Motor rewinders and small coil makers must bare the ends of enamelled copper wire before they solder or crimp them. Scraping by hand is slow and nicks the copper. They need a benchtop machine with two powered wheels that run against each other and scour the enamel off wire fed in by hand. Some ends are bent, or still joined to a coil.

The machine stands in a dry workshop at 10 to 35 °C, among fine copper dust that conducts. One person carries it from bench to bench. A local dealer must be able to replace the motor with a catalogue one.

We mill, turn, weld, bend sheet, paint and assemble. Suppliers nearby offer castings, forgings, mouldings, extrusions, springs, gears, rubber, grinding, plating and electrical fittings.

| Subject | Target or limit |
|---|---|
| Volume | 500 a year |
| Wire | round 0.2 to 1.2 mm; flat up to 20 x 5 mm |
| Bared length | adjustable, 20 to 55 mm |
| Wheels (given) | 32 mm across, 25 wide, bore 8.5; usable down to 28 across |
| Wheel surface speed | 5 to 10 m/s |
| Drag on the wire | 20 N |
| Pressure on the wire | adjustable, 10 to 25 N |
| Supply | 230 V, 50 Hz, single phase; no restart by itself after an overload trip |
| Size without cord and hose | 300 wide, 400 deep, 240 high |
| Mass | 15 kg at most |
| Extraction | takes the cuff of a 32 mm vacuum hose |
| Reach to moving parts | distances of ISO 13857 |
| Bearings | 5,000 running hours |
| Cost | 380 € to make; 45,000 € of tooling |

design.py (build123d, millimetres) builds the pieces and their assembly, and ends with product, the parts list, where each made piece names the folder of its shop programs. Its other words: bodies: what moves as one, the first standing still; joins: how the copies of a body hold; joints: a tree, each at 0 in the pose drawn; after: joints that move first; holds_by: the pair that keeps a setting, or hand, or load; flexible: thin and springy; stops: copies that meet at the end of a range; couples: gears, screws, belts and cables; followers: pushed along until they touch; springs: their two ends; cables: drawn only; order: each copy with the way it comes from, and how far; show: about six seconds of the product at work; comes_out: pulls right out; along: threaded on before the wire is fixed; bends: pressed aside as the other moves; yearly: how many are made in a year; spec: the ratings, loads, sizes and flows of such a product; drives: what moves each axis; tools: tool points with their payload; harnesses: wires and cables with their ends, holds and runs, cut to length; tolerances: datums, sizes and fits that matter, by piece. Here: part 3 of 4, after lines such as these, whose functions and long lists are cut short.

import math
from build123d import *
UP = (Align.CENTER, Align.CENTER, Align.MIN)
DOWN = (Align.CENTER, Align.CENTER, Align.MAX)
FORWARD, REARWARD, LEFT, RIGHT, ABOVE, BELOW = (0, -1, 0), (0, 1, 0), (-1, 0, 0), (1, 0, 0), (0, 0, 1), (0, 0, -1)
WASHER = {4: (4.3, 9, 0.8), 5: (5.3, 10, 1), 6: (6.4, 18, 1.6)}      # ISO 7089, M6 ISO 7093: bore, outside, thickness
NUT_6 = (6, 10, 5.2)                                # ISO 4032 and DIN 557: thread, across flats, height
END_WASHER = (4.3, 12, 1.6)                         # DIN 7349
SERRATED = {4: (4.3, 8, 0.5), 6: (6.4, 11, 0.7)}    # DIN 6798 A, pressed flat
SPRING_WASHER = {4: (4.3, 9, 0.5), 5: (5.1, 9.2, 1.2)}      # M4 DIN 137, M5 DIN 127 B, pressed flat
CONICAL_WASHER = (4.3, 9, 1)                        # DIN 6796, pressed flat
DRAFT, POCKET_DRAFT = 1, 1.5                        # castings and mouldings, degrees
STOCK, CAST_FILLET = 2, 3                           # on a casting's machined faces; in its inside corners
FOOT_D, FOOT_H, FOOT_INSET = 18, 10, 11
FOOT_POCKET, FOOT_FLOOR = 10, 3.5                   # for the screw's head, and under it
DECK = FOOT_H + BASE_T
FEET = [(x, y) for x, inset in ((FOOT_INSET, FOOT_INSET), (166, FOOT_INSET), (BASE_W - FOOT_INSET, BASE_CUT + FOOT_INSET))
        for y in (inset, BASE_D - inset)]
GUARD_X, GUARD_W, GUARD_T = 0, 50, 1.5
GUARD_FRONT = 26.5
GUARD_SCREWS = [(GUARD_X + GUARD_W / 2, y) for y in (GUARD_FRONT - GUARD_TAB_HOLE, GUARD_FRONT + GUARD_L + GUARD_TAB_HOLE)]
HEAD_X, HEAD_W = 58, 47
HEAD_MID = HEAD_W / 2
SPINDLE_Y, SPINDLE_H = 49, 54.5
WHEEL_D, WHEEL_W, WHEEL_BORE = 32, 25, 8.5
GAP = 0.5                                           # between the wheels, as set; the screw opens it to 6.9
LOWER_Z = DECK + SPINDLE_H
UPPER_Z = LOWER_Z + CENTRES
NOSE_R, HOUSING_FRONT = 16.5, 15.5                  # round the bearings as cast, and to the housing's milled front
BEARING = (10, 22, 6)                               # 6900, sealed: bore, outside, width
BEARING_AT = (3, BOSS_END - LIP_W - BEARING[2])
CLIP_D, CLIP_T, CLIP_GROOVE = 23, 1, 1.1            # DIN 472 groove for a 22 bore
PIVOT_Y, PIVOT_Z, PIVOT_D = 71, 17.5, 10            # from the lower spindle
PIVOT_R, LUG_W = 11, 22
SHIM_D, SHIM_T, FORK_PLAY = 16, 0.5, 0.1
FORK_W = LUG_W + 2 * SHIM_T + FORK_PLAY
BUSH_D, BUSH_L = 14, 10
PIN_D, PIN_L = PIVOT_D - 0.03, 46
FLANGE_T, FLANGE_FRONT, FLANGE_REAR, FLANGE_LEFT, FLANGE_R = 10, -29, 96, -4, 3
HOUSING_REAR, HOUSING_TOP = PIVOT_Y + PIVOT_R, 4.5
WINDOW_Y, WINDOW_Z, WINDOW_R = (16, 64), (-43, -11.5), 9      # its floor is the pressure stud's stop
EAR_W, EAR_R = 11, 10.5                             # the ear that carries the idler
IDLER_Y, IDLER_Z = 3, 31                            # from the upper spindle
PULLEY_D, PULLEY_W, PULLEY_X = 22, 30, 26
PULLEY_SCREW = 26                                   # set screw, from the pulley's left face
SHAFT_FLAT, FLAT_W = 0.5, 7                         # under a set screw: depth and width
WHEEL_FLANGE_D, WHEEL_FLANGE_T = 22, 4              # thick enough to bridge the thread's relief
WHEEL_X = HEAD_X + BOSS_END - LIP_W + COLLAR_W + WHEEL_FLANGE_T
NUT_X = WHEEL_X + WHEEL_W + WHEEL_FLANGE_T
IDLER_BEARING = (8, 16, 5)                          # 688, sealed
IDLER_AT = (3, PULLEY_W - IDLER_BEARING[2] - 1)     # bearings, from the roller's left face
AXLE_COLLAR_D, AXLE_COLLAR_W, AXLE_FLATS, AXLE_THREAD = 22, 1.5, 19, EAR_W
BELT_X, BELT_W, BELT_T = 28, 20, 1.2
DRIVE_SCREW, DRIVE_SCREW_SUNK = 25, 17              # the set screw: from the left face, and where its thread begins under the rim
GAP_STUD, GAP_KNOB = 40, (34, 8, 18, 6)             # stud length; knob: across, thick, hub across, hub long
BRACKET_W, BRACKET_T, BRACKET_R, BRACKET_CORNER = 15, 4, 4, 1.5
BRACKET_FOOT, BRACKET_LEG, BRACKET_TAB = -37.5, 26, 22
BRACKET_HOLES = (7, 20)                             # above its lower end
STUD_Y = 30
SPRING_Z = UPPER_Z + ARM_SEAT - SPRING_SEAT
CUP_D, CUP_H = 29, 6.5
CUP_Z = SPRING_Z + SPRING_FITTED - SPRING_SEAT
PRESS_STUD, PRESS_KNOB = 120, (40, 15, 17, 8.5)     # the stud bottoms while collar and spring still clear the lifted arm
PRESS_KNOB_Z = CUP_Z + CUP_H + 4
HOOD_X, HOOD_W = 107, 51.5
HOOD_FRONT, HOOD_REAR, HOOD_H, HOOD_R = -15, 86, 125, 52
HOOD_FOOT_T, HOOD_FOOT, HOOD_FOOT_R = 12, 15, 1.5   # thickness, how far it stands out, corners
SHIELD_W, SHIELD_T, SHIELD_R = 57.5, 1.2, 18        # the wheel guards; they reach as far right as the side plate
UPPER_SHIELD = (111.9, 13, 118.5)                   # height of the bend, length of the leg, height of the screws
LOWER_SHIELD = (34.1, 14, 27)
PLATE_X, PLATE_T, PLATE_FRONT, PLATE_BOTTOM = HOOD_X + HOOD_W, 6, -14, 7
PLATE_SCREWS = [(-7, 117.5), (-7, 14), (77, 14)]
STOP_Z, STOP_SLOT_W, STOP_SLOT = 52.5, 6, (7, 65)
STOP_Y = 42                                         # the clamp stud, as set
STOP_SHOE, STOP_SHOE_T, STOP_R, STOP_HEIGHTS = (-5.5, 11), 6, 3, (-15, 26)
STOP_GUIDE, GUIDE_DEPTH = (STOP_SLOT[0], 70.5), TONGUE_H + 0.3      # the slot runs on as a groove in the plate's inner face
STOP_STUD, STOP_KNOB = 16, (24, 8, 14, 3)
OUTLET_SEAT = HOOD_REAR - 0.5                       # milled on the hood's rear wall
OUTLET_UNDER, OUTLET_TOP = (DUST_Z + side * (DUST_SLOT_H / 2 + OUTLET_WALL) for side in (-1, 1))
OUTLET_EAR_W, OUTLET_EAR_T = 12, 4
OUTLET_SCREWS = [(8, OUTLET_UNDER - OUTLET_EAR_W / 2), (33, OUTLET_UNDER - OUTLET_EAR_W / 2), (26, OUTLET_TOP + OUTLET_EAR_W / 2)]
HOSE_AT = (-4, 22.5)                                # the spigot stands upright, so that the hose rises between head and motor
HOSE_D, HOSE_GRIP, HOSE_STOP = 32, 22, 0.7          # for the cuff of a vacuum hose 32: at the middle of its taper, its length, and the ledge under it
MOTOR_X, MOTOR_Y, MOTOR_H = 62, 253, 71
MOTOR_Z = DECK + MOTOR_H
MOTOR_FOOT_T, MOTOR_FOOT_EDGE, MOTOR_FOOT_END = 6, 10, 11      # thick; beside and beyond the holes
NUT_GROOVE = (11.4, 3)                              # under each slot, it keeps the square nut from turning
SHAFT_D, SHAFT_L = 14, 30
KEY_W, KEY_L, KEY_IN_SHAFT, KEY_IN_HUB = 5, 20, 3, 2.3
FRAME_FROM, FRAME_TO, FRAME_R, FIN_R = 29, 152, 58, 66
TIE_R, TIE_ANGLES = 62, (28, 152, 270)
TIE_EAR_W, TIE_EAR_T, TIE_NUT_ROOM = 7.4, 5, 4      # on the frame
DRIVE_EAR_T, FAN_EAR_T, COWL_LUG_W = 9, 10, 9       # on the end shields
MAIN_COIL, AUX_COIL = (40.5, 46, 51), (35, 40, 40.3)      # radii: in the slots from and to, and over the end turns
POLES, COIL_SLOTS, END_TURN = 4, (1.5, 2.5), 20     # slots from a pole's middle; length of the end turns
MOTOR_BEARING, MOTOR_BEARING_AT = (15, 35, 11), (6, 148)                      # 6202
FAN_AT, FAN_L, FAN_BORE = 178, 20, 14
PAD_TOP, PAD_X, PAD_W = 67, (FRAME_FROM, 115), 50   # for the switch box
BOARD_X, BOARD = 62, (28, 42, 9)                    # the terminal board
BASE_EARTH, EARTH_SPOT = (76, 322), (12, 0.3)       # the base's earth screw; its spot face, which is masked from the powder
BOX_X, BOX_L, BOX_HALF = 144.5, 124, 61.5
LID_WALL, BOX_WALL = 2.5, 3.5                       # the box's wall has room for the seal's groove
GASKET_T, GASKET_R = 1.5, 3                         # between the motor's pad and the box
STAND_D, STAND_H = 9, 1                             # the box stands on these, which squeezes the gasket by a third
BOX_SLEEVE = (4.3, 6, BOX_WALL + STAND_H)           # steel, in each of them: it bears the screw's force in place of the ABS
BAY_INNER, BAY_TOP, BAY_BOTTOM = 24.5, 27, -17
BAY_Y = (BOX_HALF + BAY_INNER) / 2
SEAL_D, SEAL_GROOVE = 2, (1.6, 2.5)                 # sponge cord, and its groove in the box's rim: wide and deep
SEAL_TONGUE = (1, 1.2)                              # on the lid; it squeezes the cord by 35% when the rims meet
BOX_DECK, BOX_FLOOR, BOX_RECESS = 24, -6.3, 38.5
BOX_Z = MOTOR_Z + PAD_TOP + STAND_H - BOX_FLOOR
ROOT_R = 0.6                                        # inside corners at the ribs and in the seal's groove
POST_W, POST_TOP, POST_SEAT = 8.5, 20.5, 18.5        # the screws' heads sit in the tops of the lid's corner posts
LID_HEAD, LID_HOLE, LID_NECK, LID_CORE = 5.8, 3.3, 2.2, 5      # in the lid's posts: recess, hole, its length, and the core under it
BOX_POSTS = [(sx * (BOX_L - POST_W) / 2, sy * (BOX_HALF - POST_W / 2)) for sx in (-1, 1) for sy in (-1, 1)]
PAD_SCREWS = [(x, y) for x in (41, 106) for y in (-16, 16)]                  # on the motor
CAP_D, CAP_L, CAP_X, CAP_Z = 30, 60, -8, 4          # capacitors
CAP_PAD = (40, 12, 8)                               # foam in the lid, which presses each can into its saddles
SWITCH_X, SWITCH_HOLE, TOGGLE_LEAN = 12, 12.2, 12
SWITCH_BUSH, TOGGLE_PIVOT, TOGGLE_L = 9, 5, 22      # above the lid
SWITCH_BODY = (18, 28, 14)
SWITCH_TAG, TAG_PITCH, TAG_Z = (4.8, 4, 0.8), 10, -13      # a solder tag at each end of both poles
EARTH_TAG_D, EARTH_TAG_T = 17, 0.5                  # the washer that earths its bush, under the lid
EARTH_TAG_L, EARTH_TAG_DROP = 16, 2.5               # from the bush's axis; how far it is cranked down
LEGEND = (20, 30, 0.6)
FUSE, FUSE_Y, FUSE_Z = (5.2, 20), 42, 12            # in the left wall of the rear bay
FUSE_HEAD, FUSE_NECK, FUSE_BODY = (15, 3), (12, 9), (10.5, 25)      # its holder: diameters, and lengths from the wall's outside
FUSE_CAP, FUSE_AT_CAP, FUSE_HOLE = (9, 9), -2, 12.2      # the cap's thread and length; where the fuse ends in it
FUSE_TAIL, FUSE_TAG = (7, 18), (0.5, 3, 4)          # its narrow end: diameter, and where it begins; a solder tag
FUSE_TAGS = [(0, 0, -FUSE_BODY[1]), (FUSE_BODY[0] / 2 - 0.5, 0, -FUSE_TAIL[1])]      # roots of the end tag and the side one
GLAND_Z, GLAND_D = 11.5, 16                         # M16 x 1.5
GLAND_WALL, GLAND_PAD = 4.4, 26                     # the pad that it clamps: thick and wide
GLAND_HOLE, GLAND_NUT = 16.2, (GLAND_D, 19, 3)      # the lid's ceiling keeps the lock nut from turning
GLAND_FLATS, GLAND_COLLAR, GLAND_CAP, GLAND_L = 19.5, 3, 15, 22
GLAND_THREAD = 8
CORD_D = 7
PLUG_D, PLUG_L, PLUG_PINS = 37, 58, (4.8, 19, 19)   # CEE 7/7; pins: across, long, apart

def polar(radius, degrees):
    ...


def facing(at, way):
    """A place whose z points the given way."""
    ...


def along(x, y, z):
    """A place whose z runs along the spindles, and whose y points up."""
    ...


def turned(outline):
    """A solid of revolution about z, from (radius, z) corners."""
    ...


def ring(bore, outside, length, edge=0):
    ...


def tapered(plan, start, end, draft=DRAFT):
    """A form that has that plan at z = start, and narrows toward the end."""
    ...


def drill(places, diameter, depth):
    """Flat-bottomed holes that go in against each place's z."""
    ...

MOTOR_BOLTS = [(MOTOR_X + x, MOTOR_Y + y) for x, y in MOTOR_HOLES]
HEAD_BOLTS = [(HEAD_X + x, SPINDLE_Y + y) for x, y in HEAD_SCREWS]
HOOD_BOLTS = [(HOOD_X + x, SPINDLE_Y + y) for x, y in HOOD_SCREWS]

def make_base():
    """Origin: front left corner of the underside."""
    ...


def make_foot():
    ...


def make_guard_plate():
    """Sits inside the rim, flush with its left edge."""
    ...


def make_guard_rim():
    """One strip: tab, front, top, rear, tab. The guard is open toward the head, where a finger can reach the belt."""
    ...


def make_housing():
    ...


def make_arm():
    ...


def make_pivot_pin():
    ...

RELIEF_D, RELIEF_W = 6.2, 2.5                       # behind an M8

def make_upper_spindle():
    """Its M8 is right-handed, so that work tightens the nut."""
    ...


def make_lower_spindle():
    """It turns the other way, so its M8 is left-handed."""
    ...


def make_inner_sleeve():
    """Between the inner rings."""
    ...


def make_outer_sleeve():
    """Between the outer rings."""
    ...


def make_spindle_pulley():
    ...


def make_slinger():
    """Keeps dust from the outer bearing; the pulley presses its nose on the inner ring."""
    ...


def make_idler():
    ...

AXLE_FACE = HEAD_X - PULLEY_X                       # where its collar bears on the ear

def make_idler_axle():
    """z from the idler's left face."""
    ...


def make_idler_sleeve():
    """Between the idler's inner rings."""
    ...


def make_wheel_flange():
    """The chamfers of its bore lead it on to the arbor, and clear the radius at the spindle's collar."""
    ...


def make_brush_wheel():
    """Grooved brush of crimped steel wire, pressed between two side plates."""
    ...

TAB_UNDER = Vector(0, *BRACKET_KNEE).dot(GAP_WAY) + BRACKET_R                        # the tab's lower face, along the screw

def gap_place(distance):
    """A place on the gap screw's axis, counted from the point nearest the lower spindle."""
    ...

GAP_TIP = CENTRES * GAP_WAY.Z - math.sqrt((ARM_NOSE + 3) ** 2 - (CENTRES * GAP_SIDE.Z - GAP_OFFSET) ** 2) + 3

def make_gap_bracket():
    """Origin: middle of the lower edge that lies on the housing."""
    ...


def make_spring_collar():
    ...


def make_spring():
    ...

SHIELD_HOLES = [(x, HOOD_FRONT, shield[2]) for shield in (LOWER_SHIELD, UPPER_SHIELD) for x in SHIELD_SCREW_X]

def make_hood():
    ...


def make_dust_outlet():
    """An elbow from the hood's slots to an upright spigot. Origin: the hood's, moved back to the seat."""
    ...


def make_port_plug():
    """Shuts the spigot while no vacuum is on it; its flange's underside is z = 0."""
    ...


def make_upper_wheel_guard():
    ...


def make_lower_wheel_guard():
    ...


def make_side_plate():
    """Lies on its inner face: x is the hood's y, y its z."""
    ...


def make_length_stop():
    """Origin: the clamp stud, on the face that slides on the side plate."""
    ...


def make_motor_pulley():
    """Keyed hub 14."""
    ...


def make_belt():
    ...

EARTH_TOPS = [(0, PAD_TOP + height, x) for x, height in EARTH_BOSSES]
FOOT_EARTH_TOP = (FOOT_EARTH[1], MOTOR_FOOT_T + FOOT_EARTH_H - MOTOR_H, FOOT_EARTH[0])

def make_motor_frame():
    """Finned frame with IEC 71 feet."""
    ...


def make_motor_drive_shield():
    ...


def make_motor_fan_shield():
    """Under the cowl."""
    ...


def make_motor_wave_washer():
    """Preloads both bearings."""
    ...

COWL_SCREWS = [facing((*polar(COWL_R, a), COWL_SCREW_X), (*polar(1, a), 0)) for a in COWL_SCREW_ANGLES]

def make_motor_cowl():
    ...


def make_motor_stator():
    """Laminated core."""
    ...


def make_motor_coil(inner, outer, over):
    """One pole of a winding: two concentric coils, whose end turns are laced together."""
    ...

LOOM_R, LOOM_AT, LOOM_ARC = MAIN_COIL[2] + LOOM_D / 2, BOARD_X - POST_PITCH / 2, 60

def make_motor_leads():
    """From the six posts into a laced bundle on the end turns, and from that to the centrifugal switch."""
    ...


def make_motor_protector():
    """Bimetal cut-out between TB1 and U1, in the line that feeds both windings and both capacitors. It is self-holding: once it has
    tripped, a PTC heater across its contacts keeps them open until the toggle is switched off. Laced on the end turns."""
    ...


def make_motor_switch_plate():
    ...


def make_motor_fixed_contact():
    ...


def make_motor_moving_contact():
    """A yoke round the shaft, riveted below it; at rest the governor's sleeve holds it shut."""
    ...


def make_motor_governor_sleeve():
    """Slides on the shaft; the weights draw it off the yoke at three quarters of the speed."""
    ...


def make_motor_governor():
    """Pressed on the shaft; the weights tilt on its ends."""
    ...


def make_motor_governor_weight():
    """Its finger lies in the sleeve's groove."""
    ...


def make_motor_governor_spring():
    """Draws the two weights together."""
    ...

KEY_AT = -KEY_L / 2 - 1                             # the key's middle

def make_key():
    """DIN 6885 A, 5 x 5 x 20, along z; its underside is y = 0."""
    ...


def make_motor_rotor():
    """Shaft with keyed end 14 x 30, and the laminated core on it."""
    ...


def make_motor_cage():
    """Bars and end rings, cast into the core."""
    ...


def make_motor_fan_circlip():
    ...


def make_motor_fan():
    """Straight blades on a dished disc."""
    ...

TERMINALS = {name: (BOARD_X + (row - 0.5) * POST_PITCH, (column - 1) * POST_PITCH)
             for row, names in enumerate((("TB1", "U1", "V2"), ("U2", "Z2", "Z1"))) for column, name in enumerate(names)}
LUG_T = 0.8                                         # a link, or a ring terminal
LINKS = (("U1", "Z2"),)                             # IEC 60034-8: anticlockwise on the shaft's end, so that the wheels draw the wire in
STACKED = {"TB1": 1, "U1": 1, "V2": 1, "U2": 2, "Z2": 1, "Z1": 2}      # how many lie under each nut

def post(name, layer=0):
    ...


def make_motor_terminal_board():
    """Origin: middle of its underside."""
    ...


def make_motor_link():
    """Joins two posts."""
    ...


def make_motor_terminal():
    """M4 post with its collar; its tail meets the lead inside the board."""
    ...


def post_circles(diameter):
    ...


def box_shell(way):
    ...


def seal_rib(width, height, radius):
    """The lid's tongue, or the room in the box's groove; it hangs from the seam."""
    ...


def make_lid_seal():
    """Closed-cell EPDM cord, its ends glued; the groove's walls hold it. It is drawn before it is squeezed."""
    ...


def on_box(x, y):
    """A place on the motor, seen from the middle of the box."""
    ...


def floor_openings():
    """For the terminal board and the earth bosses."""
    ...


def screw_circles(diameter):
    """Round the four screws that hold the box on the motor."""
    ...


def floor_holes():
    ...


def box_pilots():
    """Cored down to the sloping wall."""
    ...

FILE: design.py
def make_box_gasket():
    """Closed-cell EPDM; it keeps the copper dust out between motor and box."""
    with BuildPart() as gasket:
        with BuildSketch():
            with Locations(on_box(sum(PAD_X) / 2, 0)):
                RectangleRounded(PAD_X[1] - PAD_X[0], PAD_W, GASKET_R)
            add([floor_openings(), screw_circles(STAND_D)], mode=Mode.SUBTRACT)
        extrude(amount=GASKET_T)
    return gasket.part


def make_switch_box():
    shell, stands, holes = box_shell(-1), tapered(screw_circles(STAND_D), BOX_FLOOR, BOX_FLOOR - STAND_H), floor_holes() + box_pilots()
    groove = seal_rib(*SEAL_GROOVE, ROOT_R)
    with BuildPart() as box:
        add([shell, stands])
        add([groove, *holes], mode=Mode.SUBTRACT)
    return box.part


GLAND_WAY = Vector(math.cos(math.radians(DRAFT)), 0, math.sin(math.radians(DRAFT)))      # square to the drafted wall
GLAND_AT = Vector(BOX_RECESS - GLAND_Z * math.tan(math.radians(DRAFT)), 0, GLAND_Z)
FUSE_WAY = Vector(-GLAND_WAY.X, 0, GLAND_WAY.Z)
FUSE_AT = Vector(FUSE_Z * math.tan(math.radians(DRAFT)) - BOX_L / 2, FUSE_Y, FUSE_Z)


def lid_holes():
    """For its screws, cored out from below to an even wall, and for the toggle switch."""
    cores = tapered(post_circles(LID_CORE), 0, POST_SEAT - LID_NECK, DRAFT / 2)
    with BuildPart() as pins:
        add(cores)
        add(drill([Pos(x, y, POST_SEAT) for x, y in BOX_POSTS], LID_HOLE, LID_NECK))
        add(drill([Pos(SWITCH_X, 0, BOX_DECK)], SWITCH_HOLE, LID_WALL))
    return pins.solids()


def lid_moulding():
    """The lid before it is drilled for the gland and the fuse holder."""
    shell, tongue, recesses = box_shell(1), seal_rib(*SEAL_TONGUE, ROOT_R / 3), tapered(post_circles(LID_HEAD + 0.3), BAY_TOP, POST_SEAT)
    with BuildPart() as lid:
        add([shell, tongue])
        add([recesses, *lid_holes()], mode=Mode.SUBTRACT)
    return lid.part


def make_switch_lid():
    moulding = lid_moulding()
    with BuildPart() as lid:
        add(moulding)
        add(drill([facing(GLAND_AT, GLAND_WAY)], GLAND_HOLE, 2 * GLAND_WALL), mode=Mode.SUBTRACT)
        add(drill([facing(FUSE_AT, FUSE_WAY)], FUSE_HOLE, 2 * LID_WALL), mode=Mode.SUBTRACT)
    return lid.part


def make_switch_body():
    """Two-pole toggle switch with an M12 bush; z = 0 is the lid's top."""
    with BuildPart() as switch:
        with Locations((0, 0, -LID_WALL - EARTH_TAG_T)):
            Box(*SWITCH_BODY, align=DOWN)
            Cylinder(6, SWITCH_BUSH + LID_WALL + EARTH_TAG_T, align=UP)
        chamfer(switch.edges().sort_by(Axis.Z)[-1], 0.6)
        with Locations((0, 0, TOGGLE_PIVOT)):
            Sphere(3.55, mode=Mode.SUBTRACT)
            Cone(3, 3.9, SWITCH_BUSH - TOGGLE_PIVOT, align=UP, mode=Mode.SUBTRACT)
        with Locations((0, 0, TAG_Z)):
            with GridLocations(TAG_PITCH, SWITCH_BODY[1] + SWITCH_TAG[1], 2, 2):
                Box(*SWITCH_TAG)
    return switch.part


def make_switch_lever():
    with BuildPart() as lever:
        Cone(2, 2.5, TOGGLE_L, align=UP)
        fillet(lever.edges().sort_by(Axis.Z)[-1], 1.8)
        Sphere(3.5)
    return lever.part


def make_earth_tag():
    middle, knee = -EARTH_TAG_T / 2, -SWITCH_BODY[0] / 2 - 1.5
    with BuildPart() as tag:
        with BuildSketch(Plane.XZ):
            with BuildLine():
                FilletPolyline((0, middle), (knee, middle), (knee - 1.5, middle - EARTH_TAG_DROP), (-EARTH_TAG_L, middle - EARTH_TAG_DROP), radius=1)
            trace(line_width=EARTH_TAG_T)
        extrude(amount=SWITCH_TAG[0] / 2, both=True)
        Cylinder(EARTH_TAG_D / 2, EARTH_TAG_T, align=DOWN)
        Hole(SWITCH_HOLE / 2)
    return tag.part


def make_legend_plate():
    with BuildPart() as legend:
        with BuildSketch():
            RectangleRounded(LEGEND[0], LEGEND[1], 3)
            Circle(SWITCH_HOLE / 2, mode=Mode.SUBTRACT)
        extrude(amount=LEGEND[2])
    return legend.part


def make_capacitor():
    with BuildPart() as can:
        Cylinder(CAP_D / 2, CAP_L, align=UP)
        fillet(can.edges().filter_by(GeomType.CIRCLE), 1)
    return can.part


def make_capacitor_pad():
    """Drawn as the can squeezes it, by 30% along its middle."""
    with BuildPart() as pad:
        Box(*CAP_PAD, align=DOWN)
        with Locations(along(0, 0, CAP_Z - BAY_TOP + LID_WALL)):
            Cylinder(CAP_D / 2, CAP_L, mode=Mode.SUBTRACT)
    return pad.part


def make_fuse_holder():
    """For 5 x 20; z = 0 is the wall's outside. The supply comes to its end tag, and leaves by the side one."""
    (head, proud), (neck, threaded), (body, length), (cap, seat) = FUSE_HEAD, FUSE_NECK, FUSE_BODY, FUSE_CAP
    tail, step = FUSE_TAIL
    with BuildPart() as holder:
        add(turned([(0, -length), (tail / 2, -length), (tail / 2, -step), (body / 2, -step),
                    (body / 2, -threaded), (neck / 2, -threaded), (neck / 2, 0), (head / 2, 0),
                    (head / 2, proud - 0.5), (head / 2 - 0.5, proud), (cap / 2, proud), (cap / 2, proud - seat), (FUSE[0] / 2 + 0.2, proud - seat),
                    (FUSE[0] / 2 + 0.2, FUSE_AT_CAP - FUSE[1]), (0, FUSE_AT_CAP - FUSE[1])]))
        with Locations(*FUSE_TAGS):
            Box(*FUSE_TAG, align=DOWN)
    return holder.part


def make_fuse_cap():
    """It takes a screwdriver to open."""
    cap, seat = FUSE_CAP
    with BuildPart() as lid:
        with Locations((0, 0, FUSE_HEAD[1])):
            Cylinder(cap / 2, seat, align=DOWN)
            Box(cap - 2, 1, 1.5, align=DOWN, mode=Mode.SUBTRACT)
        with Locations((0, 0, FUSE_AT_CAP)):
            Cylinder(FUSE[0] / 2, seat, align=DOWN, mode=Mode.SUBTRACT)
    return lid.part


def make_fuse():
    d, length = FUSE
    with BuildPart() as fuse:
        Cylinder(d / 2 - 0.2, length, align=DOWN)
        with Locations((0, 0, 0), (0, 0, d - length)):
            Cylinder(d / 2, d, align=DOWN)
    return fuse.part


def make_gland():
    """M16 x 1.5; its cap nut clamps the cord."""
    r, cap = GLAND_FLATS / 2, GLAND_COLLAR + 0.5
    with BuildPart() as gland:
        Cylinder(GLAND_D / 2, GLAND_THREAD, align=DOWN)
        Cylinder(GLAND_D / 2 - 0.4, 2 * GLAND_COLLAR, align=UP)
        with Locations(Rot(0, 0, 30)):
            add([hexagon(GLAND_FLATS, GLAND_COLLAR), Pos(0, 0, cap) * hexagon(GLAND_FLATS, GLAND_CAP)])
        add(turned([(0, GLAND_L - 4), (r - 0.15, GLAND_L - 4), (r - 1.25, GLAND_L - 1.5), (CORD_D / 2 + 1.5, GLAND_L), (0, GLAND_L)]))
        Hole(CORD_D / 2)
    return gland.part


def make_plug():
    """CEE 7/7, moulded on the cord, which leaves at z = 0."""
    r, (pin, length, apart) = PLUG_D / 2, PLUG_PINS
    with BuildPart() as plug:
        add(turned([(0, 0), (CORD_D / 2 + 1.5, 0), (CORD_D / 2 + 3, 0.3 * PLUG_L), (0.75 * r, 0.45 * PLUG_L), (r, 0.6 * PLUG_L), (r, PLUG_L), (0, PLUG_L)]))
        with Locations((-apart / 2, 0, PLUG_L), (apart / 2, 0, PLUG_L)):
            Cylinder(pin / 2, length, align=UP)
    return plug.part


# ======================================================================== standard parts

def hexagon(flats, height):
    r, tip = flats / 2, flats / math.sqrt(3)
    bevel = (tip - r) * 0.8
    blank = turned([(0, 0), (r - 0.01, 0), (tip + 0.01, bevel), (tip + 0.01, height - bevel), (r - 0.01, height), (0, height)])
    with BuildPart() as prism:
        with BuildSketch():
            RegularPolygon(r, 6, major_radius=False)
        extrude(amount=height)
        add(blank, mode=Mode.INTERSECT)
    return prism.part


def shank(d, length):
    return turned([(0, -length), (0.4 * d, -length), (d / 2, 0.12 * d - length), (d / 2, 0), (0, 0)])


def socket(flats, top, depth):
    with BuildPart() as key:
        with BuildSketch(Plane.XY.offset(top)):
            RegularPolygon(flats / 2, 6, major_radius=False)
        extrude(amount=-depth)
    return key.part


def make_nut(d, flats, height):
    with BuildPart() as nut:
        add(hexagon(flats, height))
        Hole(d / 2)
    return nut.part


def make_square_nut(d, flats, height):
    with BuildPart() as nut:
        Box(flats, flats, height, align=UP)
        Hole(d / 2)
    return nut.part


def cross_recess(span, top, depth):
    with BuildPart() as recess:
        with Locations((0, 0, top), Location((0, 0, top), (0, 0, 90))):
            Box(span, span / 4, depth, align=DOWN)
    return recess.part


def make_hex_screw(d, length, flats, height, recess=False):
    with BuildPart() as screw:
        add([hexagon(flats, height), shank(d, length)])
        if recess:
            add(cross_recess(d, height, height / 2), mode=Mode.SUBTRACT)
    return screw.part


def make_cap_screw(d, length, head, key):
    with BuildPart() as screw:
        add([turned([(0, 0), (head / 2, 0), (head / 2, 0.9 * d), (0.45 * head, d), (0, d)]), shank(d, length)])
        add(socket(key, d, 0.55 * d), mode=Mode.SUBTRACT)
    return screw.part


def make_round_screw(d, length, head, height, key=0):
    """Button head with a socket, or pan head with a cross recess."""
    with BuildPart() as screw:
        Cylinder(head / 2, height, align=UP)
        fillet(screw.edges().sort_by(Axis.Z)[-1], (0.8 if key else 0.55) * height)
        add(shank(d, length))
        add(socket(key, height, 0.7 * height) if key else cross_recess(head / 2, height, 0.6 * height), mode=Mode.SUBTRACT)
    return screw.part


def make_set_screw(d, length):
    with BuildPart() as screw:
        add(shank(d, length))
        add(socket(d / 2, 0, d / 2), mode=Mode.SUBTRACT)
    return screw.part


def make_bearing(bore, outside, width):
    split = bore + 0.32 * (outside - bore)
    return ring(bore, split, width), turned([
        (split / 2 + 0.05, 0.3), (outside / 2 - 0.16 * (outside - bore), 0.3), (outside / 2 - 0.16 * (outside - bore), 0), (outside / 2, 0), (outside / 2, width),
        (outside / 2 - 0.16 * (outside - bore), width), (outside / 2 - 0.16 * (outside - bore), width - 0.3), (split / 2 + 0.05, width - 0.3)])


def make_circlip():
    """DIN 472, 22 x 1, as it sits in its groove."""
    with BuildPart() as clip:
        with BuildSketch():
            Circle(CLIP_D / 2)
            with Locations((0, 0.5)):
                Circle(CLIP_D / 2 - 2, mode=Mode.SUBTRACT)
            with Locations((-4, 8.5), (4, 8.5)):
                Circle(2)
                Circle(1, mode=Mode.SUBTRACT)
            Rectangle(4.5, CLIP_D, align=(Align.CENTER, Align.MIN), mode=Mode.SUBTRACT)
        extrude(amount=CLIP_T)
    return clip.part


def stud_head(d):
    """The hexagon that a knob is moulded round."""
    with BuildPart() as head:
        Cylinder(d / 2, d / 2, align=UP)
        with BuildSketch(Plane.XY.offset(d / 2)):
            RegularPolygon(0.8 * d, 6, major_radius=False)
        extrude(amount=0.7 * d)
    return head.part


def make_knob(size, d, lobes, flute, dome):
    """Star knob; its hub's face is z = 0 and its stud points to -z."""
    outside, thick, hub, neck = size
    r, top = outside / 2, neck + thick
    scoop = 0.95 * r * math.sin(math.pi / lobes)
    with BuildPart() as knob:
        with BuildSketch(Plane.XY.offset(neck)) as star:
            Circle(r)
            with PolarLocations(r - flute + scoop, lobes):
                Circle(scoop, mode=Mode.SUBTRACT)
            fillet(star.vertices(), r / 10)
        extrude(amount=thick)
        with BuildSketch(Plane.XZ):
            with BuildLine():
                Polyline((r / 3, top), (0, top), (0, 0), (r + 0.5, 0), (r + 0.5, top - dome))
                TangentArc((r / 3, top), (r + 0.5, top - dome), tangent=(1, 0))
            make_face()
        revolve(axis=Axis.Z, mode=Mode.INTERSECT)
        crown = knob.faces().sort_by(SortBy.AREA).filter_by(GeomType.PLANE, reverse=True)[-1]
        fillet([edge for edge in crown.edges() if math.hypot(edge.center().X, edge.center().Y) > 0.7 * r], r / 12)
        Cone(hub / 2 - 0.5, hub / 2, neck, align=UP)
        add(stud_head(d), mode=Mode.SUBTRACT)
    return knob.part


def make_stud(d, length, ball=False):
    with BuildPart() as stud:
        add(stud_head(d))
        if ball:
            Cylinder(d / 2, length - d / 2, align=DOWN)
            with Locations((0, 0, d / 2 - length)):
                Sphere(d / 2)
        else:
            add(shank(d, length))
    return stud.part


# ======================================================================== places

MID_X = HEAD_X + HEAD_MID
SPINDLE_ZS = (LOWER_Z, UPPER_Z)
PIVOT = (SPINDLE_Y + PIVOT_Y, LOWER_Z + PIVOT_Z)
IDLER = (SPINDLE_Y + IDLER_Y, UPPER_Z + IDLER_Z)
STUD = (MID_X, SPINDLE_Y + STUD_Y)
STOP_AT = (SPINDLE_Y + STOP_Y, DECK + STOP_Z)
MOTOR = along(MOTOR_X, MOTOR_Y, MOTOR_Z)
BOX = Pos(BOX_X, MOTOR_Y, BOX_Z)
SWITCH = BOX * Pos(SWITCH_X, 0, BOX_DECK)
GLAND = BOX * Pos(GLAND_AT) * Rot(0, -DRAFT, 0) * along(0, 0, 0)
BOX_SCREWS = [BOX * Pos(*on_box(x, y), BOX_FLOOR + BOX_WALL) for x, y in PAD_SCREWS]
FUSE_HOLDER = BOX * Location(Plane(origin=FUSE_AT, x_dir=FORWARD, z_dir=FUSE_WAY))
MOTOR_NUT_Z = FOOT_H + NUT_GROOVE[1] - SERRATED[6][2]
OUTLET = Pos(HOOD_X, SPINDLE_Y + OUTLET_SEAT, DECK)
OUTLET_BOLTS = [OUTLET * facing((x, OUTLET_EAR_T - OUTLET_EAR_W / 2 * math.tan(math.radians(DRAFT / 2)), z), REARWARD) for x, z in OUTLET_SCREWS]
SHIELD_SCREWS = [facing((HOOD_X + x, SPINDLE_Y + y - SHIELD_T, DECK + z), FORWARD) for x, y, z in SHIELD_HOLES]
PLATE_BOLTS = [along(PLATE_X + PLATE_T, SPINDLE_Y + y, DECK + z) for y, z in PLATE_SCREWS]
TIES = [MOTOR * Rot(0, 0, 180 - a) * Pos(TIE_R, 0, 0) for a in TIE_ANGLES]
# Earth points: the supply's, the toggle's, and the strap's on motor and base. On the bare metal of each lie a serrated washer,
# one ring terminal and a conical spring washer
EARTHS = [*[MOTOR * Pos(top) * Rot(-90, 0, 0) for top in (*EARTH_TOPS, FOOT_EARTH_TOP)], Pos(*BASE_EARTH, DECK - EARTH_SPOT[1])]
OVER_RING = [place * Pos(0, 0, SERRATED[4][2] + LUG_T) for place in EARTHS]
EARTH_SCREWS = [place * Pos(0, 0, CONICAL_WASHER[2]) for place in OVER_RING]
PLUG_AT = (100, 352, PLUG_D / 2)                    # on the bench behind the base

if __name__ == "__main__":
    foot, wheel, flange, pulley = make_foot(), make_brush_wheel(), make_wheel_flange(), make_spindle_pulley()
    inner_sleeve, outer_sleeve, circlip, capacitor, terminal = make_inner_sleeve(), make_outer_sleeve(), make_circlip(), make_capacitor(), make_motor_terminal()
    inner_6900, outer_6900 = make_bearing(*BEARING)
    inner_688, outer_688 = make_bearing(*IDLER_BEARING)
    inner_6202, outer_6202 = make_bearing(*MOTOR_BEARING)
    main_coil, auxiliary_coil = make_motor_coil(*MAIN_COIL), make_motor_coil(*AUX_COIL)
    governor_weight, governor_spring = make_motor_governor_weight(), make_motor_governor_spring()
    bush, shim = ring(PIVOT_D + 0.02, BUSH_D + 0.04, BUSH_L, 0.3), ring(PIVOT_D + 0.1, SHIM_D, SHIM_T)
    washer_4, washer_5, wide_washer, serrated_6 = ring(*WASHER[4]), ring(*WASHER[5]), ring(*WASHER[6]), ring(*SERRATED[6])
    spring_4, spring_5, capacitor_pad = ring(*SPRING_WASHER[4]), ring(*SPRING_WASHER[5]), make_capacitor_pad()
    serrated_4, conical_4, hex_4x10 = ring(*SERRATED[4]), ring(*CONICAL_WASHER), make_hex_screw(4, 10, 7, 2.8)
    pan_4x8, pan_4x10, pan_4x14 = (make_round_screw(4, length, 8, 3.1) for length in (8, 10, 14))
    button_4x12, box_sleeve = make_round_screw(4, 12, 7.6, 2.2, 2.5), ring(*BOX_SLEEVE)
    lid_screw, button_5x20 = make_round_screw(2.9, 25, 5.5, 2.4), make_round_screw(5, 20, 9.5, 2.75, 3)
    cap_5x20, hex_5x16, hex_6x20 = make_cap_screw(5, 20, 8.5, 4), make_hex_screw(5, 16, 8, 3.5, recess=True), make_hex_screw(6, 20, 10, 4, recess=True)
    tie_bolt, short_tie_bolt, cowl_screw = make_cap_screw(4, 24, 7, 3), make_cap_screw(4, 15, 7, 3), make_round_screw(3, 6, 5.6, 2)
    set_screw, slinger, link = make_set_screw(4, 5), make_slinger(), make_motor_link()
    nut_4, nut_6, nut_8, square_nut = make_nut(4, 7, 3.2), make_nut(*NUT_6), make_nut(8, 13, 6.8), make_square_nut(*NUT_6)
    gap_knob_at = gap_place(GAP_TIP - GAP_STUD) * Rot(180, 0, 0) * Rot(0, 0, -20)
    pressure_knob_at = Pos(*STUD, PRESS_KNOB_Z) * Rot(0, 0, 36)
    assembly = Compound(children=[
        Pos(0, 0, FOOT_H) * make_base(),  # Base-1
        *[Pos(x, y, 0) * foot for x, y in FEET],  # Foot
        *[facing((x, y, FOOT_H - FOOT_FLOOR), BELOW) * pan_4x8 for x, y in FEET],  # Foot screw
        Pos(GUARD_X, GUARD_FRONT, DECK) * make_guard_plate(),  # Belt guard plate-1
        Pos(GUARD_X, GUARD_FRONT, DECK) * make_guard_rim(),  # Belt guard rim-1
        *[Pos(x, y, DECK + GUARD_T) * pan_4x8 for x, y in GUARD_SCREWS],  # Belt guard screw

        Pos(HEAD_X, SPINDLE_Y, LOWER_Z) * make_housing(),  # Housing-1

        *[Pos(x, y, DECK + FLANGE_T) * washer_5 for x, y in HEAD_BOLTS],  # Housing washer
        *[Pos(x, y, DECK + FLANGE_T + WASHER[5][2]) * spring_5 for x, y in HEAD_BOLTS],  # Housing spring washer
        *[Pos(x, y, DECK + FLANGE_T + WASHER[5][2] + SPRING_WASHER[5][2]) * cap_5x20 for x, y in HEAD_BOLTS],  # Housing screw
        Pos(HEAD_X, SPINDLE_Y, UPPER_Z) * make_arm(),  # Arm-1
        along(MID_X - PIN_L / 2, *PIVOT) * Rot(0, 0, 90) * make_pivot_pin(),  # Pivot pin-1
        *[along(x, *PIVOT) * bush for x in (MID_X - FORK_W / 2 - BUSH_L, MID_X + FORK_W / 2)],  # Pivot bush
        *[along(x, *PIVOT) * shim for x in (MID_X - LUG_W / 2 - SHIM_T, MID_X + LUG_W / 2)],  # Pivot shim
        Pos(MID_X, PIVOT[0], PIVOT[1] + PIVOT_D / 2 - SHAFT_FLAT + 5) * set_screw,  # Pivot set screw-1

        along(PULLEY_X, SPINDLE_Y, LOWER_Z) * make_lower_spindle(),  # Lower spindle-1
        along(PULLEY_X, SPINDLE_Y, UPPER_Z) * make_upper_spindle(),  # Upper spindle-1
        *[along(HEAD_X + x, SPINDLE_Y, z) * inner_6900 for z in SPINDLE_ZS for x in BEARING_AT],  # Spindle bearing inner ring
        *[along(HEAD_X + x, SPINDLE_Y, z) * outer_6900 for z in SPINDLE_ZS for x in BEARING_AT],  # Spindle bearing outer ring
        *[along(HEAD_X + BEARING_AT[0] + BEARING[2], SPINDLE_Y, z) * inner_sleeve for z in SPINDLE_ZS],  # Inner sleeve
        *[along(HEAD_X + BEARING_AT[0] + BEARING[2], SPINDLE_Y, z) * outer_sleeve for z in SPINDLE_ZS],  # Outer sleeve
        *[along(HEAD_X + BEARING_AT[0] - CLIP_T, SPINDLE_Y, z) * circlip for z in SPINDLE_ZS],  # Circlip
        *[along(PULLEY_X + PULLEY_W, SPINDLE_Y, z) * slinger for z in SPINDLE_ZS],  # Slinger
        *[along(PULLEY_X, SPINDLE_Y, z) * pulley for z in SPINDLE_ZS],  # Spindle pulley
        *[Pos(PULLEY_X + PULLEY_SCREW, SPINDLE_Y, z + BEARING[0] / 2 - SHAFT_FLAT + 5) * set_screw for z in SPINDLE_ZS],  # Pulley set screw
        *[along(WHEEL_X, SPINDLE_Y, z) * wheel for z in SPINDLE_ZS],  # Brush wheel
        *[along(x, SPINDLE_Y, z) * flange for z in SPINDLE_ZS for x in (WHEEL_X - WHEEL_FLANGE_T, WHEEL_X + WHEEL_W)],  # Wheel flange
        along(NUT_X, SPINDLE_Y, LOWER_Z) * nut_8,  # Left-hand wheel nut-1
        along(NUT_X, SPINDLE_Y, UPPER_Z) * nut_8,  # Right-hand wheel nut-1

        along(PULLEY_X, *IDLER) * make_idler(),  # Idler-1
        along(PULLEY_X, *IDLER) * make_idler_axle(),  # Idler axle-1
        along(PULLEY_X + IDLER_AT[0] + IDLER_BEARING[2], *IDLER) * make_idler_sleeve(),  # Idler sleeve-1
        *[along(PULLEY_X + x, *IDLER) * inner_688 for x in IDLER_AT],  # Idler bearing inner ring
        *[along(PULLEY_X + x, *IDLER) * outer_688 for x in IDLER_AT],  # Idler bearing outer ring
        facing((PULLEY_X + IDLER_AT[0], *IDLER), LEFT) * ring(*END_WASHER),  # Idler washer-1
        facing((PULLEY_X + IDLER_AT[0] - END_WASHER[2], *IDLER), LEFT) * pan_4x8,  # Idler screw-1

        Pos(MID_X, SPINDLE_Y - HOUSING_FRONT, LOWER_Z + BRACKET_FOOT) * make_gap_bracket(),  # Gap bracket-1
        *[facing((MID_X, SPINDLE_Y - HOUSING_FRONT - BRACKET_T, LOWER_Z + BRACKET_FOOT + z), FORWARD) * button_4x12 for z in BRACKET_HOLES],  # Bracket screw
        gap_knob_at * make_knob(GAP_KNOB, 6, 5, 3, 1.5),  # Gap knob-1
        gap_knob_at * make_stud(6, GAP_STUD, ball=True),  # Gap screw-1
        gap_place(TAB_UNDER) * Rot(180, 0, 0) * nut_6,  # Gap lock nut-1
        Pos(*STUD, SPRING_Z) * make_spring(),  # Pressure spring-1
        Pos(*STUD, CUP_Z) * make_spring_collar(),  # Spring collar-1
        Pos(*STUD, CUP_Z + CUP_H) * make_nut(8, 13, 4),  # Collar nut-1
        pressure_knob_at * make_knob(PRESS_KNOB, 8, 5, 4, 5.5),  # Pressure knob-1
        pressure_knob_at * make_stud(8, PRESS_STUD),  # Pressure stud-1

        Pos(HOOD_X, SPINDLE_Y, DECK) * make_hood(),  # Hood-1
        *[Pos(x, y, DECK + HOOD_FOOT_T) * button_5x20 for x, y in HOOD_BOLTS],  # Hood screw
        OUTLET * make_dust_outlet(),  # Dust outlet-1
        *[place * washer_4 for place in OUTLET_BOLTS],  # Dust outlet washer
        *[place * Pos(0, 0, WASHER[4][2]) * button_4x12 for place in OUTLET_BOLTS],  # Dust outlet screw
        OUTLET * Pos(*HOSE_AT, OUTLET_TOP + HOSE_GRIP) * make_port_plug(),  # Dust port plug-1
        Pos(HOOD_X + SHIELD_W / 2, SPINDLE_Y + HOOD_FRONT, DECK + UPPER_SHIELD[0]) * make_upper_wheel_guard(),  # Upper wheel guard-1
        Pos(HOOD_X + SHIELD_W / 2, SPINDLE_Y + HOOD_FRONT, DECK + LOWER_SHIELD[0]) * Rot(0, 180, 0) * make_lower_wheel_guard(),  # Lower wheel guard-1
        *[place * washer_4 for place in SHIELD_SCREWS],  # Wheel guard washer
        *[place * Pos(0, 0, WASHER[4][2]) * pan_4x10 for place in SHIELD_SCREWS],  # Wheel guard screw
        along(PLATE_X, SPINDLE_Y, DECK) * make_side_plate(),  # Side plate-1
        *[place * washer_5 for place in PLATE_BOLTS],  # Side plate washer
        *[place * Pos(0, 0, WASHER[5][2]) * hex_5x16 for place in PLATE_BOLTS],  # Side plate screw
        Pos(PLATE_X, *STOP_AT) * make_length_stop(),  # Length stop-1
        along(PLATE_X + PLATE_T, *STOP_AT) * make_knob(STOP_KNOB, 4, 7, 1.2, 0.8),  # Stop knob-1
        along(PLATE_X + PLATE_T, *STOP_AT) * make_stud(4, STOP_STUD),  # Stop stud-1

        MOTOR * make_motor_frame(),  # Motor frame-1
        MOTOR * make_motor_drive_shield(),  # Motor drive shield-1
        MOTOR * make_motor_fan_shield(),  # Motor fan shield-1
        MOTOR * make_motor_cowl(),  # Motor cowl-1
        MOTOR * make_motor_stator(),  # Motor stator-1
        *[MOTOR * Rot(0, 0, 360 * pole / POLES) * main_coil for pole in range(POLES)],  # Motor main coil
        *[MOTOR * Rot(0, 0, 360 * (pole + 0.5) / POLES) * auxiliary_coil for pole in range(POLES)],  # Motor auxiliary coil
        MOTOR * make_motor_leads(),  # Motor leads-1
        MOTOR * Rot(0, 0, -LOOM_ARC / 2 - 4.4) * make_motor_protector(),  # Motor thermal protector-1
        MOTOR * make_motor_switch_plate(),  # Motor switch plate-1
        MOTOR * make_motor_fixed_contact(),  # Motor fixed contact-1
        MOTOR * make_motor_moving_contact(),  # Motor moving contact-1
        MOTOR * make_motor_rotor(),  # Motor rotor-1
        MOTOR * make_motor_cage(),  # Motor cage-1
        MOTOR * make_motor_governor(),  # Motor governor-1
        MOTOR * make_motor_governor_sleeve(),  # Motor governor sleeve-1
        *[MOTOR * Rot(0, 0, turn) * governor_weight for turn in (0, 180)],  # Motor governor weight
        *[MOTOR * Rot(0, 0, turn) * governor_spring for turn in (0, 180)],  # Motor governor spring
        MOTOR * Pos(0, 0, FAN_AT) * make_motor_fan(),  # Motor fan-1
        MOTOR * Pos(0, 0, FAN_AT + FAN_L) * make_motor_fan_circlip(),  # Motor fan circlip-1
        *[MOTOR * Pos(0, 0, x) * inner_6202 for x in MOTOR_BEARING_AT],  # Motor bearing inner ring
        *[MOTOR * Pos(0, 0, x) * outer_6202 for x in MOTOR_BEARING_AT],  # Motor bearing outer ring
        MOTOR * Pos(0, 0, MOTOR_BEARING_AT[1] + MOTOR_BEARING[2]) * make_motor_wave_washer(),  # Motor wave washer-1
        *[tie * Pos(0, 0, FRAME_FROM - DRIVE_EAR_T) * Rot(180, 0, 0) * tie_bolt for tie in TIES],  # Motor tie bolt
        *[tie * Pos(0, 0, FRAME_TO + FAN_EAR_T) * short_tie_bolt for tie in TIES],  # Motor fan shield bolt
        *[tie * Pos(0, 0, FRAME_FROM + TIE_EAR_T) * nut_4 for tie in TIES],  # Motor tie nut
        *[MOTOR * place * cowl_screw for place in COWL_SCREWS],  # Motor cowl screw
        Pos(MOTOR_X + BOARD_X, MOTOR_Y, MOTOR_Z + PAD_TOP) * make_motor_terminal_board(),  # Motor terminal board-1
        *[Pos(MOTOR_X + x, MOTOR_Y + y, MOTOR_Z + PAD_TOP + BOARD[2]) * terminal for x, y in TERMINALS.values()],  # Motor terminal
        *[Pos((post(a) + post(b)) / 2) * link for a, b in LINKS],  # Motor link
        *[Pos(post(name, count)) * nut_4 for name, count in STACKED.items()],  # Terminal nut
        *[Pos(x, y, z) * serrated_6 for z in (DECK + MOTOR_FOOT_T, MOTOR_NUT_Z) for x, y in MOTOR_BOLTS],  # Motor lock washer
        *[Pos(x, y, DECK + MOTOR_FOOT_T + SERRATED[6][2]) * wide_washer for x, y in MOTOR_BOLTS],  # Motor washer
        *[Pos(x, y, DECK + MOTOR_FOOT_T + SERRATED[6][2] + WASHER[6][2]) * hex_6x20 for x, y in MOTOR_BOLTS],  # Motor bolt
        *[Pos(x, y, MOTOR_NUT_Z) * Rot(180, 0, 0) * square_nut for x, y in MOTOR_BOLTS],  # Motor nut
        MOTOR * Pos(0, SHAFT_D / 2 - KEY_IN_SHAFT, KEY_AT) * make_key(),  # Key-1
        along(PULLEY_X, MOTOR_Y, MOTOR_Z) * Rot(0, 0, 90) * make_motor_pulley(),  # Motor pulley-1
        Pos(PULLEY_X + DRIVE_SCREW, MOTOR_Y, MOTOR_Z + SHAFT_D / 2 - KEY_IN_SHAFT + KEY_W + 8) * make_set_screw(4, 8),  # Motor pulley set screw-1
        along(BELT_X, MOTOR_Y, MOTOR_Z) * make_belt(),  # Belt-1

        Pos(BOX_X, MOTOR_Y, MOTOR_Z + PAD_TOP) * make_box_gasket(),  # Box gasket-1
        BOX * make_switch_box(),  # Switch box-1
        *[place * Pos(0, 0, -BOX_SLEEVE[2]) * box_sleeve for place in BOX_SCREWS],  # Box sleeve
        *[place * washer_4 for place in BOX_SCREWS],  # Box washer
        *[place * Pos(0, 0, WASHER[4][2]) * spring_4 for place in BOX_SCREWS],  # Box spring washer
        *[place * Pos(0, 0, WASHER[4][2] + SPRING_WASHER[4][2]) * pan_4x14 for place in BOX_SCREWS],  # Box screw
        *[place * serrated_4 for place in EARTHS],  # Earth lock washer
        *[place * conical_4 for place in OVER_RING],  # Earth spring washer
        *[place * pan_4x10 for place in EARTH_SCREWS[:2]],  # Earth screw
        *[place * hex_4x10 for place in EARTH_SCREWS[2:]],  # Earth strap screw
        BOX * along(CAP_X, -BAY_Y, CAP_Z) * capacitor,  # Run capacitor-1
        BOX * along(CAP_X, BAY_Y, CAP_Z) * capacitor,  # Start capacitor-1
        BOX * make_lid_seal(),  # Lid seal-1
        BOX * make_switch_lid(),  # Switch lid-1
        *[BOX * Pos(x, y, POST_SEAT) * lid_screw for x, y in BOX_POSTS],  # Lid screw
        SWITCH * make_switch_body(),  # Toggle switch-1
        SWITCH * Pos(0, 0, TOGGLE_PIVOT) * Rot(-TOGGLE_LEAN, 0, 0) * make_switch_lever(),  # Toggle lever-1
        SWITCH * Pos(0, 0, -LID_WALL) * make_earth_tag(),  # Switch earth tag-1
        SWITCH * make_legend_plate(),  # Legend plate-1
        SWITCH * Pos(0, 0, LEGEND[2]) * make_nut(12, 14, 2.5),  # Switch nut-1
        GLAND * make_gland(),  # Cable gland-1
        GLAND * Pos(0, 0, -GLAND_WALL - GLAND_NUT[2]) * make_nut(*GLAND_NUT),  # Gland lock nut-1
        *[BOX * Pos(CAP_X + CAP_L / 2, y, BAY_TOP - LID_WALL) * capacitor_pad for y in (-BAY_Y, BAY_Y)],  # Capacitor pad
        FUSE_HOLDER * make_fuse_holder(),  # Fuse holder-1
        FUSE_HOLDER * Pos(0, 0, -LID_WALL) * Rot(180, 0, 0) * make_nut(FUSE_NECK[0], 14, 3),  # Fuse holder nut-1
        FUSE_HOLDER * Pos(0, 0, FUSE_AT_CAP) * make_fuse(),  # Fuse-1
        FUSE_HOLDER * make_fuse_cap(),  # Fuse cap-1
        facing(PLUG_AT, LEFT) * make_plug(),  # Mains plug-1
    ])


def copies(name, *numbers):
    return [f"{name}-{n}" for n in numbers or (1,)]


def put(names, way=ABOVE, travel=40):
    return {"put": names, "from": list(way), "travel": travel}


def thread(male, d, pitch, start, end):
    return {"male": male, "d": d, "pitch": pitch, "from": list(start), "to": list(end)}


def spindle_steps(n, spindle):
    """Bearings, spindle and pulley go into the lower (1) or upper (2) casting."""
    outer, inner = 2 * n - 1, 2 * n
    return [put(copies("Spindle bearing inner ring", inner) + copies("Spindle bearing outer ring", inner), LEFT, 70),
            put([spindle], RIGHT, 100), put(copies("Inner sleeve", n), LEFT, 90), put(copies("Outer sleeve", n), LEFT, 90),
            put(copies("Spindle bearing inner ring", outer) + copies("Spindle bearing outer ring", outer), LEFT, 50),
            put(copies("Circlip", n), LEFT, 45), put(copies("Slinger", n), LEFT, 45), put(copies("Spindle pulley", n), LEFT, 45)]


def turning(n):
    """What turns with the lower (1) or upper (2) spindle."""
    return (copies("Spindle pulley", n) + copies("Pulley set screw", n) + copies("Spindle bearing inner ring", 2 * n - 1, 2 * n)
            + copies("Slinger", n) + copies("Inner sleeve", n) + copies("Brush wheel", n) + copies("Wheel flange", 2 * n - 1, 2 * n))


ORANGE, BLACK = "#f2500f paint", "#1c1c1e paint"
MOTOR_NAME = "IEC 71 B3 single-phase induction motor 230 V 180 W 1400 rpm, anticlockwise, with self-holding thermal protector"
MOTOR_FIXED = {"frame": 1, "drive shield": 1, "fan shield": 1, "cowl": 1, "stator": 1, "main coil": POLES, "auxiliary coil": POLES, "leads": 1,
               "thermal protector": 1, "switch plate": 1, "fixed contact": 1, "moving contact": 1, "bearing outer ring": 2, "wave washer": 1,
               "tie bolt": len(TIES), "fan shield bolt": len(TIES), "tie nut": len(TIES), "cowl screw": len(COWL_SCREWS),
               "terminal board": 1, "terminal": len(TERMINALS), "link": len(LINKS)}
MOTOR_TURNING = {"rotor": 1, "cage": 1, "bearing inner ring": 2, "fan": 1, "fan circlip": 1,
                 "governor": 1, "governor sleeve": 1, "governor weight": 2, "governor spring": 2}
MOTOR_RPM, MOTOR_WATTS, MOTOR_AMPS = 1400, 180, 1.7
MOTOR_TORQUE = round(MOTOR_WATTS / (MOTOR_RPM * math.pi / 30), 2)
TOGGLE_WAY = Vector(0, *polar(1, 90 - TOGGLE_LEAN))
GAP_TURNS = round(GAP_STUD - GAP_TIP + TAB_UNDER - NUT_6[2], 2)      # until the lock nut lies between knob and bracket
ARM_LIFT = 6.1                                      # thick work can lift the arm until it meets the pressure stud
GAP_OUT = math.ceil(GAP_TIP - TAB_UNDER) + 1        # turns until the screw has left its bracket
ARM_DROP = round(math.degrees(GAP / PIVOT_Y), 2)    # without the screw, a new upper wheel comes to rest on the lower; the noses meet 4.2 degrees further down
PRESS_PITCH, PRESS_TIP = 1.25, PRESS_KNOB_Z - PRESS_STUD - LOWER_Z
WINDOW_FLOOR = round(WINDOW_Z[0] + (HEAD_MID + 4 - FLANGE_LEFT + STOCK) * math.tan(math.radians(POCKET_DRAFT)), 1)
PRESS_RANGE = [round(360 * (PRESS_TIP - z) / PRESS_PITCH) for z in (HOUSING_TOP + 1, WINDOW_FLOOR)]      # from out of its thread to the window's floor
FUSE_CAP_THREAD = [(0, 0, FUSE_HEAD[1]), (0, 0, FUSE_HEAD[1] - FUSE_CAP[1])]
STOP_RANGE = [end - tip - STOP_Y for end, tip in zip(STOP_GUIDE, STOP_SHOE)]


def in_box(x, y, z):
    return [BOX_X + x, MOTOR_Y + y, BOX_Z + z]


def ring_end(name, layer, out):
    return {"on": f"Motor terminal-{list(TERMINALS).index(name) + 1}", "by": "ring M4", "at": list(post(name, layer)),
            "out": list(Vector(out).normalized()), "row": ABOVE}


def earth_end(n, on, out):
    """The ring at that earth point; it lies on the serrated washer."""
    return {"on": on, "by": "ring M4", "at": list((EARTHS[n - 1] * Pos(0, 0, SERRATED[4][2])).position), "out": list(Vector(out).normalized()), "row": ABOVE}


def switch_end(pole, side, out):
    """The live pole is the left one (-1), the neutral the right; the supply comes to their rear tags (1)."""
    return {"on": "Toggle switch-1", "by": "solder", "out": list(Vector(out).normalized()),
            "at": in_box(SWITCH_X + pole * TAG_PITCH / 2, side * (SWITCH_BODY[1] / 2 + SWITCH_TAG[1]), BOX_DECK + TAG_Z)}


def fuse_end(tag, out):
    return {"on": "Fuse holder-1", "by": "solder", "at": list((FUSE_HOLDER * Pos(FUSE_TAGS[tag]) * Pos(0, 0, -FUSE_TAG[2])).position),
            "out": list(Vector(out).normalized())}


def motor_copies(counts):
    return [f"Motor {part}-{n + 1}" for part, count in counts.items() for n in range(count)]


def motor_part(material, finish, grams, **more):
    return {"bought": MOTOR_NAME, "material": material, "finish": finish, "grams": grams, **more}


product = {
    "name": "Benchtop double-wheel wire stripping machine",
    "yearly": 500,
    "pieces": {
        "Base": {"folder": "base", "material": "aluminium 6061-T6", "finish": "#2a2b2f paint"},
        "Foot": {"bought": "rubber foot 18 x 10 for M4, with moulded-in washer", "material": "rubber", "finish": "black rubber", "grams": 2},
        "Foot screw": {"bought": "ISO7045 M4x8"},
        "Belt guard plate": {"folder": "belt_guard_plate", "material": "steel DC01", "finish": ORANGE},
        "Belt guard rim": {"folder": "belt_guard_rim", "material": "steel DC01", "finish": ORANGE},
        "Belt guard screw": {"bought": "ISO7045 M4x8"},
        "Housing": {"folder": "housing", "material": "aluminium A356", "finish": BLACK,
                    "threads": [thread(False, 8, 1.25, (HEAD_MID, STUD_Y, HOUSING_TOP), (HEAD_MID, STUD_Y, WINDOW_Z[1]))]},
        "Housing washer": {"bought": "ISO7089 M5"},
        "Housing spring washer": {"bought": "DIN127 B spring washer M5", "material": "spring steel", "finish": "blackened steel", "grams": 0.4},
        "Housing screw": {"bought": "ISO4762 M5x20", "finish": "blackened steel"},
        "Arm": {"folder": "arm", "material": "aluminium A356", "finish": BLACK,
                "threads": [thread(False, 8, 1.25, (0, IDLER_Y, IDLER_Z), (EAR_W, IDLER_Y, IDLER_Z))]},
        "Pivot pin": {"folder": "pivot_pin", "material": "steel C45", "finish": "steel"},
        "Pivot bush": {"bought": "sintered bronze bush 10 x 14 x 10", "material": "sintered bronze", "finish": "bronze", "grams": 5},
        "Pivot shim": {"bought": "DIN988 shim 10 x 16 x 0.5", "material": "steel", "finish": "steel", "grams": 0.5},
        "Pivot set screw": {"bought": "ISO4026 M4x5"},
        "Lower spindle": {"folder": "lower_spindle", "material": "steel C45", "finish": "steel"},
        "Upper spindle": {"folder": "upper_spindle", "material": "steel C45", "finish": "steel"},
        "Spindle bearing inner ring": {"bought": "BEARING 6900"},
        "Spindle bearing outer ring": {"bought": "BEARING 6900"},
        "Inner sleeve": {"folder": "inner_sleeve", "material": "free-cutting steel 11SMnPb30", "finish": "steel"},
        "Outer sleeve": {"folder": "outer_sleeve", "material": "aluminium 6061-T6", "finish": "aluminium"},
        "Circlip": {"bought": "DIN472 circlip 22 x 1", "material": "spring steel", "finish": "blackened steel", "grams": 1.1, "flexible": True},
        "Slinger": {"folder": "slinger", "material": "free-cutting steel 11SMnPb30", "finish": "zinc steel"},
        "Spindle pulley": {"folder": "spindle_pulley", "material": "free-cutting steel 11SMnPb30", "finish": "blackened steel"},
        "Pulley set screw": {"bought": "ISO4026 M4x5"},
        "Brush wheel": {"bought": "steel wire brush wheel 32 x 25, bore 8.5", "material": "steel", "finish": "steel", "grams": 55},
        "Wheel flange": {"folder": "wheel_flange", "material": "free-cutting steel 11SMnPb30", "finish": "zinc steel"},
        "Left-hand wheel nut": {"bought": "hexagon nut M8 left-hand, ISO 4032", "material": "steel", "finish": "zinc steel", "grams": 5,
                                "threads": [thread(False, 8, 1.25, (0, 0, 0), (0, 0, 6.8))]},      # it is left-handed
        "Right-hand wheel nut": {"bought": "ISO4032 M8"},
        "Idler": {"folder": "idler", "material": "free-cutting steel 11SMnPb30", "finish": "blackened steel"},
        "Idler axle": {"folder": "idler_axle", "material": "steel C45", "finish": "blackened steel",
                       "threads": [thread(True, 8, 1.25, (0, 0, AXLE_FACE + RELIEF_W), (0, 0, AXLE_FACE + AXLE_THREAD))]},
        "Idler sleeve": {"folder": "idler_sleeve", "material": "free-cutting steel 11SMnPb30", "finish": "steel"},
